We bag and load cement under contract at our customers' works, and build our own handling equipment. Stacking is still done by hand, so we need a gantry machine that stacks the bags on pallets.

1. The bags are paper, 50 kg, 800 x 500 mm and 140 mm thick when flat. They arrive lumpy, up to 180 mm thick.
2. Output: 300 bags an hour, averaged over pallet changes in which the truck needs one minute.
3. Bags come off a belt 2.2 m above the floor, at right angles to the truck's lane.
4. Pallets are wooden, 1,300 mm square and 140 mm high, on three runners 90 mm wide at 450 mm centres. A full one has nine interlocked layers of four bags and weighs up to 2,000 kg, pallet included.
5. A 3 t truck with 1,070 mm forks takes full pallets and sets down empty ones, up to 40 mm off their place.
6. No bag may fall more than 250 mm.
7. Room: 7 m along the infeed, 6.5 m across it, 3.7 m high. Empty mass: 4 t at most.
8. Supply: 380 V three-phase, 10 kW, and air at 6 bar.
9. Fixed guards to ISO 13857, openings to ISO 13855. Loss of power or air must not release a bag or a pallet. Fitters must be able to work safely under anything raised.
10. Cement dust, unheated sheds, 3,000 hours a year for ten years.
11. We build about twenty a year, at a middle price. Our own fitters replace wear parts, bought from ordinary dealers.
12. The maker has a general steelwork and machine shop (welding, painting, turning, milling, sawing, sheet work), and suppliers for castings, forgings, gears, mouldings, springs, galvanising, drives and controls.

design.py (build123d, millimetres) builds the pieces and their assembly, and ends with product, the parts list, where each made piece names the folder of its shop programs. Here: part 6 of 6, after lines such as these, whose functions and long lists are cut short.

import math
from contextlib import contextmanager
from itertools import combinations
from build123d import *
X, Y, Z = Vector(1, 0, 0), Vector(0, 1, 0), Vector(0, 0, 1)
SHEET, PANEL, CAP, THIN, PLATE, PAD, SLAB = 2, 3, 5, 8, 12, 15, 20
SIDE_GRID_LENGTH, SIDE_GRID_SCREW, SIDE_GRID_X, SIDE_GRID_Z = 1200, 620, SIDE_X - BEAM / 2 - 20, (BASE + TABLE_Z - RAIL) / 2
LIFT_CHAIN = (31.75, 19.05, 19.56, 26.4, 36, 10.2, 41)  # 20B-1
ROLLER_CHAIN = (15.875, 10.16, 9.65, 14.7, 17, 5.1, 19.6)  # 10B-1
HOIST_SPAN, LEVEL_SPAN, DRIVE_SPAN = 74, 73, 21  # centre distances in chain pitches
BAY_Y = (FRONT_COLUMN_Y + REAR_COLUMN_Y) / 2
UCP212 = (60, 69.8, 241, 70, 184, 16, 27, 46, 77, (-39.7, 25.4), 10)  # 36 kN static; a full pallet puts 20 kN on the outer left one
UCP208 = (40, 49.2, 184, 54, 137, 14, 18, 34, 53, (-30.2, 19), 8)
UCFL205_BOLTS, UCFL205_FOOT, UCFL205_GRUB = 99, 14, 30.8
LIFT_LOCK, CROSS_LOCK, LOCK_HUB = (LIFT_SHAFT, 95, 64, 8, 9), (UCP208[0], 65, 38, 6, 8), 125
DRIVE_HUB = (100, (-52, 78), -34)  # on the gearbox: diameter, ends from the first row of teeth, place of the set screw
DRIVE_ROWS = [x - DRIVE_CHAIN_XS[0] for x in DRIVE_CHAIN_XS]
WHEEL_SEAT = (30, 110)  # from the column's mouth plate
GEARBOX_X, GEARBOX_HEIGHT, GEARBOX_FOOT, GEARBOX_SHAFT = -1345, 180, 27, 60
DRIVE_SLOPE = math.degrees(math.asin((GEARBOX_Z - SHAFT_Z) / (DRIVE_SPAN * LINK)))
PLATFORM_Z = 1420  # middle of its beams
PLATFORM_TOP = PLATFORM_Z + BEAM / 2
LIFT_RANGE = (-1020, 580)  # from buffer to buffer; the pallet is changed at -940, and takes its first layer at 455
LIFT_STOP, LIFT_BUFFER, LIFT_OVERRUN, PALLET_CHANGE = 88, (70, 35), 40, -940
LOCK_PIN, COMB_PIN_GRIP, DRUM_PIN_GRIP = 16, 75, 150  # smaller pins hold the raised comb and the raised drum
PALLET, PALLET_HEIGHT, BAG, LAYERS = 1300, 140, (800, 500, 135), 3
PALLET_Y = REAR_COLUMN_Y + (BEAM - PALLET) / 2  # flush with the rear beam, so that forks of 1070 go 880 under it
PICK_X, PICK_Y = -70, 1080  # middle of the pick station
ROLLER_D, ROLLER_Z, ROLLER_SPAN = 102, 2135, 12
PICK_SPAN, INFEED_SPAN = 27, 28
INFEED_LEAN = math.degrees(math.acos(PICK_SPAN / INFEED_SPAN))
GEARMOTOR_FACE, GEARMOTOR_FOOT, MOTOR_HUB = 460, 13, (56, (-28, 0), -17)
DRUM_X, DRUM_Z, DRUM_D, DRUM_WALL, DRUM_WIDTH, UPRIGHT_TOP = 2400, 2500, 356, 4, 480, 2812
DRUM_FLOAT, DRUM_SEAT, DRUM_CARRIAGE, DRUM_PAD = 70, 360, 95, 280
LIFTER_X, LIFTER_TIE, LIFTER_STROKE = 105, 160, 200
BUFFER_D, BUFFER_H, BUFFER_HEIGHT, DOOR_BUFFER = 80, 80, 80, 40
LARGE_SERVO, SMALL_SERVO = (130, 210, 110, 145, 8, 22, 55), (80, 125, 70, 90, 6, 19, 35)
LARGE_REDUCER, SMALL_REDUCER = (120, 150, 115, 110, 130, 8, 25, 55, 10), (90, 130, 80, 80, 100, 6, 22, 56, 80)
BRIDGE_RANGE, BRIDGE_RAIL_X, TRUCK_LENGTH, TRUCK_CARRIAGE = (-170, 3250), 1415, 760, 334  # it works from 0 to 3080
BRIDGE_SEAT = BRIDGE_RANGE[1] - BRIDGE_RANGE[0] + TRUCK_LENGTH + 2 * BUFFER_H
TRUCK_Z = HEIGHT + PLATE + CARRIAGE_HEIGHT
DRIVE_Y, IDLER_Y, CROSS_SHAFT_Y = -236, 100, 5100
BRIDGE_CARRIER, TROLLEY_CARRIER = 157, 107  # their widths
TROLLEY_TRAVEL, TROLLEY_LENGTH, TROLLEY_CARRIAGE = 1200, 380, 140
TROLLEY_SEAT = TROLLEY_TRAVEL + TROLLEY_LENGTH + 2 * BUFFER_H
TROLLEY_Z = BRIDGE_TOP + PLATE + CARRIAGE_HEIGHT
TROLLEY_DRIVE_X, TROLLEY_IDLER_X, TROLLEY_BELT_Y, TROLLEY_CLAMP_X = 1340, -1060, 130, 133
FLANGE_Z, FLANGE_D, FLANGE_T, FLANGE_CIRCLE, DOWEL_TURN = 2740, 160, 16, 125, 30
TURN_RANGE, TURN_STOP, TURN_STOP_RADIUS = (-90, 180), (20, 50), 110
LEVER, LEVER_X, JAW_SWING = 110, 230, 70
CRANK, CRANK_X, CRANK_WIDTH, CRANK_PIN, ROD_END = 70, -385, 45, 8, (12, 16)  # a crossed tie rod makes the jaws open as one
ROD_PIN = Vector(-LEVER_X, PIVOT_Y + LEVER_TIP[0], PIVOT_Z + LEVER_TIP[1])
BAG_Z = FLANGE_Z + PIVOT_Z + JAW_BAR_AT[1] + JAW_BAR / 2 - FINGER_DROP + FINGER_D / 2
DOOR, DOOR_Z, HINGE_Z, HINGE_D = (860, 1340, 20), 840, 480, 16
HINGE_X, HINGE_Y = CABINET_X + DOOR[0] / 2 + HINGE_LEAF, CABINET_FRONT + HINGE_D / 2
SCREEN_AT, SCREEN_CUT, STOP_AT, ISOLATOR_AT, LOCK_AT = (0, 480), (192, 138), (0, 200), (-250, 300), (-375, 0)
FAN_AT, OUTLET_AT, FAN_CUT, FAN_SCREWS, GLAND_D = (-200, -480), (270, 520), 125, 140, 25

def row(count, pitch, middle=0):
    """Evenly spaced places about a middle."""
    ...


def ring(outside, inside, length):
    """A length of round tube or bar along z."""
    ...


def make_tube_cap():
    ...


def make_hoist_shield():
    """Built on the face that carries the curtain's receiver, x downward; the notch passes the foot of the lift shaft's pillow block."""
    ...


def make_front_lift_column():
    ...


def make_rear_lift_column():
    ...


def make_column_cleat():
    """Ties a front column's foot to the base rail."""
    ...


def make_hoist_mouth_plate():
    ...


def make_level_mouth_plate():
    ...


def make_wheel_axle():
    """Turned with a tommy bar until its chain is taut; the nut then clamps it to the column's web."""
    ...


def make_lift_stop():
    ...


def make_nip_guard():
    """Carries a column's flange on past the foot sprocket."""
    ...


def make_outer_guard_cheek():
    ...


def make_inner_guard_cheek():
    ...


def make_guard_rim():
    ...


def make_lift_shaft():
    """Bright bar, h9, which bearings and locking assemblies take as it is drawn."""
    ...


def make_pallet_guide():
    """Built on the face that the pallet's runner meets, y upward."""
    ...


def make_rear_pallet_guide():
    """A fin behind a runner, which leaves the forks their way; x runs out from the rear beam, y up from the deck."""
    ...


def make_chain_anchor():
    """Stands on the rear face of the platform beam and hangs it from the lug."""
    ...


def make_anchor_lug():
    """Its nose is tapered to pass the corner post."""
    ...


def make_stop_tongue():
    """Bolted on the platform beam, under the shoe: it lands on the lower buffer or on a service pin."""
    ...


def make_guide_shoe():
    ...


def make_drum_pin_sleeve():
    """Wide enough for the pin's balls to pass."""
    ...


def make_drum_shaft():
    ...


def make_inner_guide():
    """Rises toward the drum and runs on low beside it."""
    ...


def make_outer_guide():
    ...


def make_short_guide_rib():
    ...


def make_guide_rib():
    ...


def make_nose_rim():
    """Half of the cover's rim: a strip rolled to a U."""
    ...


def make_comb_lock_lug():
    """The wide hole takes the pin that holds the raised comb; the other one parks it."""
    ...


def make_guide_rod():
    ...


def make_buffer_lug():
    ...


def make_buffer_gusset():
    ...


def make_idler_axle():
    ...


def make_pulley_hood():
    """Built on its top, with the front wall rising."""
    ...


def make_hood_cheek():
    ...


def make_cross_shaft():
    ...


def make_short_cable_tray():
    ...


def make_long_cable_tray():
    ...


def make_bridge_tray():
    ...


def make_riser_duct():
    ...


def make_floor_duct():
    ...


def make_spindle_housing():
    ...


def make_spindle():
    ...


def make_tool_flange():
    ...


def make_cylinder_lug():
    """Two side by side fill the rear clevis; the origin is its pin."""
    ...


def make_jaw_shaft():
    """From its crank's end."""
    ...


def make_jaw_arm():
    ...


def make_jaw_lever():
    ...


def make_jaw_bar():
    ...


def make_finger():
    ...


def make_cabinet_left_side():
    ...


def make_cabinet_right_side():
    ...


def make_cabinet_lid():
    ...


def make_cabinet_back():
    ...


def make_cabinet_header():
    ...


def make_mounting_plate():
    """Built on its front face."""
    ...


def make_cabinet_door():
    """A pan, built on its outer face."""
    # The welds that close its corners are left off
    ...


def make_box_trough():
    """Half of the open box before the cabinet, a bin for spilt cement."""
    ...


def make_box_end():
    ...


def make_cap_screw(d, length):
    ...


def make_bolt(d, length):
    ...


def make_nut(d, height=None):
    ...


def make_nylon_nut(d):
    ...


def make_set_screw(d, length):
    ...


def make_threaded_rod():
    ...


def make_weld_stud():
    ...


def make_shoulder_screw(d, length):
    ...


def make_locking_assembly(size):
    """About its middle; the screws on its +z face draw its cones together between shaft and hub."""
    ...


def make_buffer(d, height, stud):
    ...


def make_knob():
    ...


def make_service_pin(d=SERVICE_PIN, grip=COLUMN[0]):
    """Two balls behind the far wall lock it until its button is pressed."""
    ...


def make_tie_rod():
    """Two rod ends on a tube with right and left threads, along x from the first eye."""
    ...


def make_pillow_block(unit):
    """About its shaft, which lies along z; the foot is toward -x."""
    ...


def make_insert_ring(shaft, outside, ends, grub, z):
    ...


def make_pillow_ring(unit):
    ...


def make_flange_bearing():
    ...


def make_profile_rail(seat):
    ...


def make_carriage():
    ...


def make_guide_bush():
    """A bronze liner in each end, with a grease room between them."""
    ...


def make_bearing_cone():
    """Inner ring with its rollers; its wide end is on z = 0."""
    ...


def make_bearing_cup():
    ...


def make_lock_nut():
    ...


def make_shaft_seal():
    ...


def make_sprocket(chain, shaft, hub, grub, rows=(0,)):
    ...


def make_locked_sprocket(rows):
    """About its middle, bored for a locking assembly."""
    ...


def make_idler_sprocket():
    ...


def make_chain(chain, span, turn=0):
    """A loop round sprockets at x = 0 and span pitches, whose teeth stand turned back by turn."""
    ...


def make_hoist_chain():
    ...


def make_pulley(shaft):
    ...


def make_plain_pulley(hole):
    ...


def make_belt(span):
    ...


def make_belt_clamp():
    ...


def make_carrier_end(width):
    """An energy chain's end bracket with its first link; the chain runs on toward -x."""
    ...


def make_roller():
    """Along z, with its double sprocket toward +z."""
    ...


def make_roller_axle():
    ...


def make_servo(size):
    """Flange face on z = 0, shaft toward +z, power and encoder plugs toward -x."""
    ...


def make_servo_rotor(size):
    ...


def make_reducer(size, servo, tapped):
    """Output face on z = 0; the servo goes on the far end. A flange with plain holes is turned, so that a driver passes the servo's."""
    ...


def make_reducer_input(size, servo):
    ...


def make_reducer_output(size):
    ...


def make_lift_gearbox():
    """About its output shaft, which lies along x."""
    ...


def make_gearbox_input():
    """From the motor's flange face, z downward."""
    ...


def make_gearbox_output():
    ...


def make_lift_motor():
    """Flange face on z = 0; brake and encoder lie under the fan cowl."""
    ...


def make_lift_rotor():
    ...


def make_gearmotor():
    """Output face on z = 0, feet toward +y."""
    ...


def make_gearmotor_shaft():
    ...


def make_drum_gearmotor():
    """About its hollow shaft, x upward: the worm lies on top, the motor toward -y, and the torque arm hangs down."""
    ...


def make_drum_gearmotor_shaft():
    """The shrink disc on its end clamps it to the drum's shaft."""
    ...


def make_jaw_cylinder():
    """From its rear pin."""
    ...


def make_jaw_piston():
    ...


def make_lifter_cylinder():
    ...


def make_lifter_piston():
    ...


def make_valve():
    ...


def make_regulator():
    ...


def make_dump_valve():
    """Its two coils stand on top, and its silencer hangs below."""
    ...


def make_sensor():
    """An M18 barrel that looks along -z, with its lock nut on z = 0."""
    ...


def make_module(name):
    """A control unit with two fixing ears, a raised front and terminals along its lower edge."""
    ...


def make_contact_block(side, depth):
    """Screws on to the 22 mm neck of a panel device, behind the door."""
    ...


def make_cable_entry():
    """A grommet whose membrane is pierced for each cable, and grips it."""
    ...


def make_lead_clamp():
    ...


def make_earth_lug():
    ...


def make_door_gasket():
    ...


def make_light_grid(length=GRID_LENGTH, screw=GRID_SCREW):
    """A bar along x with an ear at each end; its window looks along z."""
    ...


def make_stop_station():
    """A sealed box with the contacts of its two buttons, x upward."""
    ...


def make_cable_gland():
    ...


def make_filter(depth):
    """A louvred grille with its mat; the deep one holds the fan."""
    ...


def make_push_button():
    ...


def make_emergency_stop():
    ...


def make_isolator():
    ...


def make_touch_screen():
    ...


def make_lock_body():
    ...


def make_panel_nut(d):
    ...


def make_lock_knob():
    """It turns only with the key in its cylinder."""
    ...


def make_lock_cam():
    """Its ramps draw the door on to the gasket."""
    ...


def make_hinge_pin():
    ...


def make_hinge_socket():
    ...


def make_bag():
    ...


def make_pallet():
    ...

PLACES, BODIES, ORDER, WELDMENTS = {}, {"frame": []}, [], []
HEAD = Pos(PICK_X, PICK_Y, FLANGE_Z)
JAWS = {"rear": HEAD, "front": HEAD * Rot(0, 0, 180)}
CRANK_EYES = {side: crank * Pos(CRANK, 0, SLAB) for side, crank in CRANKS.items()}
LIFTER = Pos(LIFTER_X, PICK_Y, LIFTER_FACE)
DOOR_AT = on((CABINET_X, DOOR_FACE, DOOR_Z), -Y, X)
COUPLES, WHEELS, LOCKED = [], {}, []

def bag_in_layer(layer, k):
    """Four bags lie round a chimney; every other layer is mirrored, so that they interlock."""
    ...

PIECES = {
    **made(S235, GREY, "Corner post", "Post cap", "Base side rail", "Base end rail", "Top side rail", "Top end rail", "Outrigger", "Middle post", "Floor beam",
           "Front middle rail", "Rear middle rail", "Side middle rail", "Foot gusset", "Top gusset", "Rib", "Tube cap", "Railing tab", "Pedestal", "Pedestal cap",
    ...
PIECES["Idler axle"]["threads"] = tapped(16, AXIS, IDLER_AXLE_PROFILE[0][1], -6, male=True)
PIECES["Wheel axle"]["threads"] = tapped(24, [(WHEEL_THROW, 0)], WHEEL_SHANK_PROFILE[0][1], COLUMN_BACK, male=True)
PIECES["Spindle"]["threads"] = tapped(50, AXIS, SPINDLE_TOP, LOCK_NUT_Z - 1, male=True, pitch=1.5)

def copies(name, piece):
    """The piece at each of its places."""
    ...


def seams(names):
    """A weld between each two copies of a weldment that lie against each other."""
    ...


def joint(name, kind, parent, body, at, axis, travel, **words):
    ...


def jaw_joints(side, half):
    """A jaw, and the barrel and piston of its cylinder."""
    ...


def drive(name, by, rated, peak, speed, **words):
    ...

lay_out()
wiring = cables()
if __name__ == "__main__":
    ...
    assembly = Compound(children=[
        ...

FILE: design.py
        *copies("Cylinder lug", make_cylinder_lug()),  # Cylinder lug
        *copies("Jaw arm", make_jaw_arm()),  # Jaw arm
        *copies("Jaw lever", make_jaw_lever()),  # Jaw lever
        *copies("Jaw bar", make_jaw_bar()),  # Jaw bar
        *copies("Bridge cap", make_tube_cap()),  # Bridge cap
        *copies("Trolley buffer lug", make_buffer_lug()),  # Trolley buffer lug
        *copies("Trolley buffer gusset", make_buffer_gusset()),  # Trolley buffer gusset
        *copies("Front lift column", make_front_lift_column()),  # Front lift column
        *copies("Rear lift column", make_rear_lift_column()),  # Rear lift column
        *copies("Column cleat", make_column_cleat()),  # Column cleat
        *copies("Hoist mouth plate", make_hoist_mouth_plate()),  # Hoist mouth plate
        *copies("Level mouth plate", make_level_mouth_plate()),  # Level mouth plate
        *copies("Lift stop", make_lift_stop()),  # Lift stop
        *copies("Inner guide", make_inner_guide()),  # Inner guide
        *copies("Outer guide", make_outer_guide()),  # Outer guide
        *copies("Short guide rib", make_short_guide_rib()),  # Short guide rib
        *copies("Guide rib", make_guide_rib()),  # Guide rib
        *copies("Chain anchor", make_chain_anchor()),  # Chain anchor
        *copies("Stop tongue", make_stop_tongue()),  # Stop tongue
        *copies("Guard rim", make_guard_rim()),  # Guard rim
        *copies("Inner guard cheek", make_inner_guard_cheek()),  # Inner guard cheek
        *copies("Outer guard cheek", make_outer_guard_cheek()),  # Outer guard cheek
        *copies("Nip guard", make_nip_guard()),  # Nip guard
        *copies("Hoist shield", make_hoist_shield()),  # Hoist shield
        *copies("Pallet guide", make_pallet_guide()),  # Pallet guide
        *copies("Rear pallet guide", make_rear_pallet_guide()),  # Rear pallet guide
        *copies("Comb lock lug", make_comb_lock_lug()),  # Comb lock lug
        *copies("Drum pin sleeve", make_drum_pin_sleeve()),  # Drum pin sleeve
        *copies("Anchor lug", make_anchor_lug()),  # Anchor lug
        *copies("Cross shaft", make_cross_shaft()),  # Cross shaft
        *copies("Lift shaft", make_lift_shaft()),  # Lift shaft
        *copies("Drum shaft", make_drum_shaft()),  # Drum shaft
        *copies("Spindle housing", make_spindle_housing()),  # Spindle housing
        *copies("Jaw shaft", make_jaw_shaft()),  # Jaw shaft
        *copies("Finger", make_finger()),  # Finger
        *copies("Wheel axle", make_wheel_axle()),  # Wheel axle
        *copies("Spindle", make_spindle()),  # Spindle
        *copies("Tool flange", make_tool_flange()),  # Tool flange
        *copies("Idler axle", make_idler_axle()),  # Idler axle
        *copies("Guide rod", make_guide_rod()),  # Guide rod
        *copies("Guide shoe", make_guide_shoe()),  # Guide shoe
        *copies("Cabinet left side", make_cabinet_left_side()),  # Cabinet left side
        *copies("Cabinet right side", make_cabinet_right_side()),  # Cabinet right side
        *copies("Cabinet lid", make_cabinet_lid()),  # Cabinet lid
        *copies("Cabinet back", make_cabinet_back()),  # Cabinet back
        *copies("Cabinet header", make_cabinet_header()),  # Cabinet header
        *copies("Mounting plate", make_mounting_plate()),  # Mounting plate
        *copies("Cabinet door", make_cabinet_door()),  # Cabinet door
        *copies("Box trough", make_box_trough()),  # Box trough
        *copies("Box end", make_box_end()),  # Box end
        *copies("Bridge tray", make_bridge_tray()),  # Bridge tray
        *copies("Short cable tray", make_short_cable_tray()),  # Short cable tray
        *copies("Long cable tray", make_long_cable_tray()),  # Long cable tray
        *copies("Floor duct", make_floor_duct()),  # Floor duct
        *copies("Riser duct", make_riser_duct()),  # Riser duct
        *copies("Pulley hood", make_pulley_hood()),  # Pulley hood
        *copies("Hood cheek", make_hood_cheek()),  # Hood cheek
        *copies("Nose rim", make_nose_rim()),  # Nose rim
        *copies("Cap screw M5x10", make_cap_screw(5, 10)),  # Cap screw M5x10
        *copies("Cap screw M5x16", make_cap_screw(5, 16)),  # Cap screw M5x16
        *copies("Cap screw M6x12", make_cap_screw(6, 12)),  # Cap screw M6x12
        *copies("Cap screw M6x20", make_cap_screw(6, 20)),  # Cap screw M6x20
        *copies("Cap screw M6x25", make_cap_screw(6, 25)),  # Cap screw M6x25
        *copies("Cap screw M8x10", make_cap_screw(8, 10)),  # Cap screw M8x10
        *copies("Cap screw M8x12", make_cap_screw(8, 12)),  # Cap screw M8x12
        *copies("Cap screw M8x16", make_cap_screw(8, 16)),  # Cap screw M8x16
        *copies("Cap screw M8x25", make_cap_screw(8, 25)),  # Cap screw M8x25
        *copies("Cap screw M10x25", make_cap_screw(10, 25)),  # Cap screw M10x25
        *copies("Cap screw M10x30", make_cap_screw(10, 30)),  # Cap screw M10x30
        *copies("Bolt M8x40", make_bolt(8, 40)),  # Bolt M8x40
        *copies("Bolt M8x80", make_bolt(8, 80)),  # Bolt M8x80
        *copies("Bolt M10x35", make_bolt(10, 35)),  # Bolt M10x35
        *copies("Bolt M12x30", make_bolt(12, 30)),  # Bolt M12x30
        *copies("Bolt M12x100", make_bolt(12, 100)),  # Bolt M12x100
        *copies("Bolt M12x110", make_bolt(12, 110)),  # Bolt M12x110
        *copies("Bolt M14x30", make_bolt(14, 30)),  # Bolt M14x30
        *copies("Bolt M14x55", make_bolt(14, 55)),  # Bolt M14x55
        *copies("Bolt M16x40", make_bolt(16, 40)),  # Bolt M16x40
        *copies("Bolt M16x45", make_bolt(16, 45)),  # Bolt M16x45
        *copies("Bolt M16x65", make_bolt(16, 65)),  # Bolt M16x65
        *copies("Bolt M16x80", make_bolt(16, 80)),  # Bolt M16x80
        *copies("Bolt M20x30", make_bolt(20, 30)),  # Bolt M20x30
        *copies("Set screw M6x5", make_set_screw(6, 5)),  # Set screw M6x5
        *copies("Set screw M8x8", make_set_screw(8, 8)),  # Set screw M8x8
        *copies("Set screw M10x8", make_set_screw(10, 8)),  # Set screw M10x8
        *copies("Nut M12", make_nut(12)),  # Nut M12
        *copies("Nut M14", make_nut(14)),  # Nut M14
        *copies("Nut M16", make_nut(16)),  # Nut M16
        *copies("Lock nut M10", make_nylon_nut(10)),  # Lock nut M10
        *copies("Thin nut M20", make_nut(20, 10)),  # Thin nut M20
        *copies("Washer M16", ring(30, 17, 3)),  # Washer M16
        *copies("Washer M14", ring(28, 15, 2.5)),  # Washer M14
        *copies("Dowel", ring(10, 0, 24)),  # Dowel
        *copies("Spring pin", ring(CRANK_PIN, 5, CRANK_WIDTH)),  # Spring pin
        *copies("Knob screw with thread lock", make_cap_screw(8, 25)),  # Knob screw with thread lock
        *copies("Guide stud", make_threaded_rod()),  # Guide stud
        *copies("Nut M8", make_nut(8)),  # Nut M8
        *copies("Weld stud", make_weld_stud()),  # Weld stud
        *copies("Nut M24", make_nut(24)),  # Nut M24
        *copies("Washer M24", ring(44, 25, 4)),  # Washer M24
        *copies("Lock nut M12", make_nylon_nut(12)),  # Lock nut M12
        *copies("Washer M8", ring(24, 8.4, 2)),  # Washer M8
        *copies("Large washer M16", ring(50, 17, 3)),  # Large washer M16
        *copies("Washer M20", ring(60, 21, 4)),  # Washer M20
        *copies("Rear clevis screw", make_shoulder_screw(12, 60)),  # Rear clevis screw
        *copies("Rod clevis screw", make_shoulder_screw(16, 35)),  # Rod clevis screw
        *copies("Tie rod", make_tie_rod()),  # Tie rod
        *copies("Tie rod screw", make_shoulder_screw(*ROD_END)),  # Tie rod screw
        *copies("Buffer", make_buffer(BUFFER_D, BUFFER_H, 12)),  # Buffer
        *copies("Service pin", make_service_pin()),  # Service pin
        *copies("Comb pin", make_service_pin(LOCK_PIN, COMB_PIN_GRIP)),  # Comb pin
        *copies("Drum pin", make_service_pin(LOCK_PIN, DRUM_PIN_GRIP)),  # Drum pin
        *copies("Lift buffer", make_buffer(*LIFT_BUFFER, 12)),  # Lift buffer
        *copies("Door buffer", make_buffer(DOOR_BUFFER, DOOR_BUFFER, 8)),  # Door buffer
        *copies("Drum buffer", make_buffer(DOOR_BUFFER, DOOR_BUFFER, 8)),  # Drum buffer
        *copies("Box knob", make_knob()),  # Box knob
        *copies("Cable entry", make_cable_entry()),  # Cable entry
        *copies("Lead clamp", make_lead_clamp()),  # Lead clamp
        *copies("Earth lug", make_earth_lug()),  # Earth lug
        *copies("Door gasket", make_door_gasket()),  # Door gasket
        *copies("Cable gland", make_cable_gland()),  # Cable gland
        *copies("Gland nut", make_panel_nut(GLAND_D)),  # Gland nut
        *copies("Filter fan", make_filter(60)),  # Filter fan
        *copies("Outlet filter", make_filter(16)),  # Outlet filter
        *copies("Lift pillow block", make_pillow_block(UCP212)),  # Lift pillow block
        *copies("Lift pillow block ring", make_pillow_ring(UCP212)),  # Lift pillow block ring
        *copies("Cross pillow block", make_pillow_block(UCP208)),  # Cross pillow block
        *copies("Cross pillow block ring", make_pillow_ring(UCP208)),  # Cross pillow block ring
        *copies("Flange bearing", make_flange_bearing()),  # Flange bearing
        *copies("Flange bearing ring", make_insert_ring(25, 33.7, (1.7, 35.8), 6, UCFL205_GRUB)),  # Flange bearing ring
        *copies("Bearing cup", make_bearing_cup()),  # Bearing cup
        *copies("Bearing cone", make_bearing_cone()),  # Bearing cone
        *copies("Lock nut", make_lock_nut()),  # Lock nut
        *copies("Shaft seal", make_shaft_seal()),  # Shaft seal
        *copies("Guide bush", make_guide_bush()),  # Guide bush
        *copies("Bridge rail", make_profile_rail(BRIDGE_SEAT)),  # Bridge rail
        *copies("Bridge carriage", make_carriage()),  # Bridge carriage
        *copies("Trolley rail", make_profile_rail(TROLLEY_SEAT)),  # Trolley rail
        *copies("Trolley carriage", make_carriage()),  # Trolley carriage
        *copies("Drum rail", make_profile_rail(DRUM_SEAT)),  # Drum rail
        *copies("Drum carriage", make_carriage()),  # Drum carriage
        *copies("Lift sprocket", make_locked_sprocket([0])),  # Lift sprocket
        *copies("Lift locking assembly", make_locking_assembly(LIFT_LOCK)),  # Lift locking assembly
        *copies("Double lift sprocket", make_locked_sprocket(row(2, DRIVE_ROWS[1]))),  # Double lift sprocket
        *copies("Gearbox sprocket", make_sprocket(LIFT_CHAIN, GEARBOX_SHAFT, DRIVE_HUB, 10, DRIVE_ROWS)),  # Gearbox sprocket
        *copies("Motor sprocket", make_sprocket(ROLLER_CHAIN, 22, MOTOR_HUB, 6)),  # Motor sprocket
        *copies("Idler sprocket", make_idler_sprocket()),  # Idler sprocket
        *copies("Idler sprocket ring", ring(62, 50, WHEEL_SEAT[1] - WHEEL_SEAT[0])),  # Idler sprocket ring
        *copies("Hoist chain", make_hoist_chain()),  # Hoist chain
        *copies("Level chain", make_chain(LIFT_CHAIN, LEVEL_SPAN)),  # Level chain
        *copies("Lift drive chain", make_chain(LIFT_CHAIN, DRIVE_SPAN, -DRIVE_SLOPE)),  # Lift drive chain
        *copies("Roller loop chain", make_chain(ROLLER_CHAIN, ROLLER_SPAN)),  # Roller loop chain
        *copies("Pick motor chain", make_chain(ROLLER_CHAIN, PICK_SPAN)),  # Pick motor chain
        *copies("Infeed motor chain", make_chain(ROLLER_CHAIN, INFEED_SPAN, -INFEED_LEAN)),  # Infeed motor chain
        *copies("Roller", make_roller()),  # Roller
        *copies("Roller axle", make_roller_axle()),  # Roller axle
        *copies("Belt pulley", make_pulley(LARGE_REDUCER[6])),  # Belt pulley
        *copies("Cross pulley", make_plain_pulley(CROSS_LOCK[1])),  # Cross pulley
        *copies("Cross locking assembly", make_locking_assembly(CROSS_LOCK)),  # Cross locking assembly
        *copies("Idler pulley", make_plain_pulley(28.1)),  # Idler pulley
        *copies("Idler pulley ring", ring(28, 20, 40)),  # Idler pulley ring
        *copies("Belt clamp", make_belt_clamp()),  # Belt clamp
        *copies("Left bridge belt", make_belt(CROSS_SHAFT_Y - IDLER_Y)),  # Left bridge belt
        *copies("Right bridge belt", make_belt(CROSS_SHAFT_Y - DRIVE_Y)),  # Right bridge belt
        *copies("Trolley belt", make_belt(TROLLEY_DRIVE_X - TROLLEY_IDLER_X)),  # Trolley belt
        *copies("Bridge energy chain", make_carrier_end(BRIDGE_CARRIER)),  # Bridge energy chain
        *copies("Trolley energy chain", make_carrier_end(TROLLEY_CARRIER)),  # Trolley energy chain
        *copies("Large servo", make_servo(LARGE_SERVO)),  # Large servo
        *copies("Large servo rotor", make_servo_rotor(LARGE_SERVO)),  # Large servo rotor
        *copies("Small servo", make_servo(SMALL_SERVO)),  # Small servo
        *copies("Small servo rotor", make_servo_rotor(SMALL_SERVO)),  # Small servo rotor
        *copies("Large reducer", make_reducer(LARGE_REDUCER, LARGE_SERVO, tapped=True)),  # Large reducer
        *copies("Large reducer input", make_reducer_input(LARGE_REDUCER, LARGE_SERVO)),  # Large reducer input
        *copies("Large reducer output", make_reducer_output(LARGE_REDUCER)),  # Large reducer output
        *copies("Small reducer", make_reducer(SMALL_REDUCER, SMALL_SERVO, tapped=False)),  # Small reducer
        *copies("Small reducer input", make_reducer_input(SMALL_REDUCER, SMALL_SERVO)),  # Small reducer input
        *copies("Small reducer output", make_reducer_output(SMALL_REDUCER)),  # Small reducer output
        *copies("Lift motor", make_lift_motor()),  # Lift motor
        *copies("Lift motor rotor", make_lift_rotor()),  # Lift motor rotor
        *copies("Lift gearbox", make_lift_gearbox()),  # Lift gearbox
        *copies("Gearbox input", make_gearbox_input()),  # Gearbox input
        *copies("Gearbox output", make_gearbox_output()),  # Gearbox output
        *copies("Gearmotor", make_gearmotor()),  # Gearmotor
        *copies("Gearmotor shaft", make_gearmotor_shaft()),  # Gearmotor shaft
        *copies("Drum gearmotor", make_drum_gearmotor()),  # Drum gearmotor
        *copies("Drum gearmotor shaft", make_drum_gearmotor_shaft()),  # Drum gearmotor shaft
        *copies("Jaw cylinder", make_jaw_cylinder()),  # Jaw cylinder
        *copies("Jaw piston", make_jaw_piston()),  # Jaw piston
        *copies("Lifter cylinder", make_lifter_cylinder()),  # Lifter cylinder
        *copies("Lifter piston", make_lifter_piston()),  # Lifter piston
        *copies("Solenoid valve", make_valve()),  # Solenoid valve
        *copies("Air regulator", make_regulator()),  # Air regulator
        *copies("Dump valve", make_dump_valve()),  # Dump valve
        *copies("Limit switch", make_sensor()),  # Limit switch
        *copies("Photocell", make_sensor()),  # Photocell
        *copies("Circuit breaker", make_module("Circuit breaker")),  # Circuit breaker
        *copies("Branch breaker C20", make_module("Branch breaker C20")),  # Branch breaker C20
        *copies("Branch breaker C10", make_module("Branch breaker C10")),  # Branch breaker C10
        *copies("Light grid", make_light_grid()),  # Light grid
        *copies("Light grid sender", make_light_grid()),  # Light grid sender
        *copies("Side light grid", make_light_grid(SIDE_GRID_LENGTH, SIDE_GRID_SCREW)),  # Side light grid
        *copies("Side light grid sender", make_light_grid(SIDE_GRID_LENGTH, SIDE_GRID_SCREW)),  # Side light grid sender
        *copies("Stop station", make_stop_station()),  # Stop station
        *copies("Station emergency stop", make_emergency_stop()),  # Station emergency stop
        *copies("Station reset button", make_push_button()),  # Station reset button
        *copies("Line filter", make_module("Line filter")),  # Line filter
        *copies("Contactor", make_module("Contactor")),  # Contactor
        *copies("Safety relay", make_module("Safety relay")),  # Safety relay
        *copies("Power supply", make_module("Power supply")),  # Power supply
        *copies("Controller", make_module("Controller")),  # Controller
        *copies("Servo drive", make_module("Servo drive")),  # Servo drive
        *copies("Small servo drive", make_module("Small servo drive")),  # Small servo drive
        *copies("Braking resistor", make_module("Braking resistor")),  # Braking resistor
        *copies("Lift inverter", make_module("Lift inverter")),  # Lift inverter
        *copies("Conveyor inverter", make_module("Conveyor inverter")),  # Conveyor inverter
        *copies("Terminal strip", make_module("Terminal strip")),  # Terminal strip
        *copies("Mains terminals", make_module("Mains terminals")),  # Mains terminals
        *copies("Touch screen", make_touch_screen()),  # Touch screen
        *copies("Push button", make_push_button()),  # Push button
        *copies("Push button contacts", make_contact_block(30, 45)),  # Push button contacts
        *copies("Emergency stop", make_emergency_stop()),  # Emergency stop
        *copies("Emergency stop contacts", make_contact_block(36, 50)),  # Emergency stop contacts
        *copies("Isolator", make_isolator()),  # Isolator
        *copies("Isolator contacts", make_contact_block(56, 70)),  # Isolator contacts
        *copies("Door lock", make_lock_body()),  # Door lock
        *copies("Door lock knob", make_lock_knob()),  # Door lock knob
        *copies("Door lock cam", make_lock_cam()),  # Door lock cam
        *copies("Door lock nut", make_panel_nut(22)),  # Door lock nut
        *copies("Hinge pin", make_hinge_pin()),  # Hinge pin
        *copies("Hinge socket", make_hinge_socket()),  # Hinge socket
        *copies("Pallet", make_pallet()),  # Pallet
        *copies("Cement bag", make_bag()),  # Cement bag
    ])

    next_bag = bag_in_layer(LAYERS, 1).position
    approach = 50  # the open fingers then clear the layer that is being laid
    drop = BAG_Z - next_bag.Z - approach
    over_stack = {"bridge": next_bag.Y - PICK_Y, "trolley": round(next_bag.X - PICK_X), "head turn": 90, "pallet lift": approach}
    jaws_open = {"rear jaw": JAW_SWING}
    product = {
        "name": "gantry bag palletizing robot",
        "yearly": 20,
        "pieces": PIECES,
        "bodies": BODIES,
        "joins": [seam for names in WELDMENTS for seam in seams(names)] + LOCKED
        + [[name, "Spindle housing-1", "press"] for name in ("Bearing cup-1", "Bearing cup-2", "Shaft seal-1")]
        + [["Dowel-1", "Tool flange-1", "press"], ["Drum gearmotor shaft-1", "Drum shaft-1", "clamp"], ["Pallet-1", "Platform deck-1", "rests"]]
        + [[f"Service pin-{2 * n + k}", f"{end} lift column-{k}", "snap"] for n, end in enumerate(("Front", "Rear")) for k in (1, 2)]
        + [[f"{name} pin-{k}", f"{holder}-{k}", "snap"] for name, holder in (("Comb", "Comb lock lug"), ("Drum", "Drum upright")) for k in (1, 2)]
        + [[f"Weld stud-{2 * n + k}", f"Rear {rail} rail-1", "weld"] for n, rail in enumerate(("lower", "deck")) for k in (1, 2)]
        + [[f"Spring pin-{k}", f"{name}-{k}", "press"] for k in (1, 2) for name in ("Jaw crank", "Jaw shaft")]
        + [["Door gasket-1", "Cabinet " + name, "glue"] for name in ("left side-1", "right side-1", "header-1", "header-2")]
        + [[f"Cement bag-{k + 1}", "Pallet-1", "rests"] for k in range(4)]
        + [[f"Cement bag-{4 * layer + k + 1}", f"Cement bag-{4 * layer + under % 4 - 3}", "rests"]
           for layer in range(1, LAYERS) for k in range(4) for under in (k, k + (-1) ** layer)],
        # The controller keeps the head still while the comb is up, and the stack below the fingers. It holds bridge and trolley
        # to 2 m/s2 while they carry a bag, half of what would make it slide along the jaws.
        "joints": [
            joint("bridge", "slide", "frame", "bridge", (0, PICK_Y, TRUCK_Z), Y, BRIDGE_RANGE),
            joint("trolley", "slide", "bridge", "trolley", (PICK_X, PICK_Y, TROLLEY_Z), X, row(2, TROLLEY_TRAVEL, -PICK_X)),
            joint("head turn", "hinge", "trolley", "head", HEAD.position, Z, TURN_RANGE),
            *[each for side, half in JAWS.items() for each in jaw_joints(side, half)],
            joint("tie rod", "hinge", "rear jaw", "tie rod", CRANK_EYES["rear"].position, X, (-80, 5)),
            joint("pallet lift", "slide", "frame", "platform", (0, BAY_Y, PLATFORM_Z), Z, LIFT_RANGE),
            joint("bag lifter", "slide", "frame", "comb", LIFTER.position, Z, (0, LIFTER_STROKE)),
            joint("drum float", "slide", "frame", "drum slide", (DRUM_X, PICK_Y, DRUM_Z), Z, (0, DRUM_FLOAT), holds_by="load"),
            *WHEELS.values(),
            joint("door", "hinge", "frame", "door", (HINGE_X, HINGE_Y, DOOR_Z), -Z, (0, 90), after={"lock": 90}, lifts_off=True),
            joint("lock", "hinge", "door", "lock", (DOOR_AT * Pos(*LOCK_AT)).position, Y, (0, 90)),
            joint("bag drop", "slide", "head", "bag", (PICK_X, PICK_Y, BAG_Z), -Z, (0, drop + approach - LIFT_RANGE[0]), loose=True,
                  after={**over_stack, **jaws_open, "pallet lift": LIFT_RANGE[0]}),
        ],
        "loops": [{"between": [side + " piston", side + " jaw"], "at": tuple((half * Pos(ROD_PIN)).position), "axis": tuple(X)} for side, half in JAWS.items()]
        + [{"between": ["tie rod", "front jaw"], "at": tuple(CRANK_EYES["front"].position), "axis": tuple(X)}],
        "couples": COUPLES,
        "bends": [["Door gasket-1", "Cabinet door-1"]],
        "stops": [
            {"joint": "pallet lift", "at": LIFT_RANGE[0], "between": ["Stop tongue-1", "Lift buffer-1"]},
            {"joint": "pallet lift", "at": LIFT_RANGE[1], "between": ["Guide shoe-1", "Lift buffer-5"]},
            {"joint": "bridge", "at": BRIDGE_RANGE[0], "between": ["Truck plate-1", "Buffer-1"]},
            {"joint": "bridge", "at": BRIDGE_RANGE[1], "between": ["Truck plate-1", "Buffer-3"]},
            {"joint": "trolley", "at": -TROLLEY_TRAVEL / 2 - PICK_X, "between": ["Trolley plate-1", "Buffer-5"]},
            {"joint": "trolley", "at": TROLLEY_TRAVEL / 2 - PICK_X, "between": ["Trolley plate-1", "Buffer-7"]},
            {"joint": "drum float", "at": 0, "between": ["Drum bearing pad-1", "Drum buffer-3"]},
            {"joint": "drum float", "at": DRUM_FLOAT, "between": ["Drum bearing pad-1", "Drum buffer-1"]},
            {"joint": "door", "at": 90, "between": ["Cabinet door-1", "Door buffer-1"]},
        ],
        "drives": [
            drive("bridge", ["Large servo-1", "Large servo rotor-1"], 890, 2300, 1400),  # 4.8 N m x 10 x 0.95 on a pulley of 102
            drive("trolley", ["Large servo-2", "Large servo rotor-2"], 890, 2300, 1300),
            # 2.39 N m x 80 x 0.94, which the drive limits to the reducer's ratings; head and bag, 10.5 kg m2, are 10 times the rotor's inertia
            drive("head turn", ["Small servo-1", "Small servo rotor-1"], 110, 170, 180),
            # The jaws are one axis: one valve feeds both cylinders, and the front one adds as much again through the tie rod
            drive("rear jaw", ["Jaw cylinder-1", "Jaw piston-1"], 75, 110, 175),  # 990 to 1178 N on a lever of 110
            drive("pallet lift", ["Lift motor-1", "Lift motor rotor-1"], 32000, 39000, 150, brake=True),  # 36.5 to 44 N m x 80 x 0.9, sprockets of 163
            drive("bag lifter", ["Lifter cylinder-1", "Lifter piston-1"], 2100, 3000, 400),
            drive("pick rollers", ["Gearmotor-1", "Gearmotor shaft-1"], 53, 80, 560),  # 0.5 m/s on the rollers
            drive("infeed rollers", ["Gearmotor-2", "Gearmotor shaft-2"], 53, 80, 560),
            drive("drum", ["Drum gearmotor-1", "Drum gearmotor shaft-1"], 73, 110, 161),
        ],
        "tools": [{"on": "Head plate-1", "at": (PICK_X, PICK_Y, FLANGE_Z - PLATE), "payload_kg": 50},
                  {"on": "Platform deck-1", "at": (0, PALLET_Y, PLATFORM_TOP + PANEL), "payload_kg": 2000}],
        "carries": [{"on": ["Platform deck-1"], "newtons": 19620}],
        # Rails: 3 x 380 V 32 A from the hall (5 x 6 mm2) to covered terminals of its own, and through isolator, breaker, filter and the two contactors
        #   to four branch breakers: 20 A for the lift, 20 A for the two large servo drives, 10 A for the small one and 10 A for the three conveyor
        #   inverters. A fifth, ahead of the contactors, feeds the 24 V 10 A supply, and this, by fuse terminals, controller, screen, safety relay,
        #   fan and sensors. Air at 6 bar comes through regulator and dump valve. Frame, conveyor, cabinet and door each have an earth lead of 10 mm2.
        # Bridge and trolley servos, 4.5 A, 13 A peak: a 14 A servo drive each; 4 x 1.5 mm2 and an encoder cable, up the riser and along the trays.
        #   The bridge's drive has a braking resistor of its own.
        # Head servo, 2.6 A, 7.8 A peak: the 9 A servo drive; 4 x 0.75 mm2 and an encoder cable, through both energy chains.
        # Lift motor, 11.5 A: the 13 A inverter, with its braking resistor; 4 x 2.5 mm2, a cable from its brake relay and one to its encoder input,
        #   along the floor duct. Roller motors, 1.5 A, and drum motor, 1.1 A: a 2.3 A inverter each; 4 x 1 mm2. Each motor cable carries the earth.
        # Six limit switches: controller inputs, three cores each by the terminal strip.
        # Jaw and lifter valves: controller outputs whose 24 V comes through the safety relay; without current both valves close all their ports,
        #   and jaws and comb stay where they are. Their cables have eight cores and bring the reed switches back; the short leads from these
        #   switches to the valves' plugs are left off
        # Three emergency stops (door and both wings) and both light curtains (rear, side): two channels each to the safety relay, for a stop of category 1.
        #   At once it cuts the valves' coils, vents the air by the dump valve, and has every drive brake at full torque: the bridge stands in 0.22 s.
        #   After 0.3 s it takes the servos' torque off and drops both contactors, and with them the lift's brake. It stays off until one of the
        #   three reset buttons, which are wired to it and lie outside the curtains, is pressed and let go. If the mains fails, the servo drives
        #   short their motors' windings.
        # Start, stop and screen: to the controller, over the door's hinge. Cabinet fan: 24 V from the terminal strip.
        "cables": wiring,
        "order": ORDER,
        "show": [
            {"move": {"bag lifter": 180, "pallet lift": -400, "pick rollers": 360, "infeed rollers": 360, "drum": 103}, "seconds": 1.2},
            {"move": {"bag lifter": 0, "pick rollers": 540, "infeed rollers": 540, "drum": 155}, "seconds": 0.6},
            {"move": {"bridge": next_bag.Y - PICK_Y - 500, "trolley": -300, "pallet lift": 0}, "seconds": 1.6},
            {"move": over_stack, "seconds": 1.2},
            {"move": jaws_open, "seconds": 0.4},
            {"move": {"bag drop": drop}, "seconds": 0.3},
        ],
        "spec": {"grams": 3100000, "volts": 380, "watts": 10000},
    }
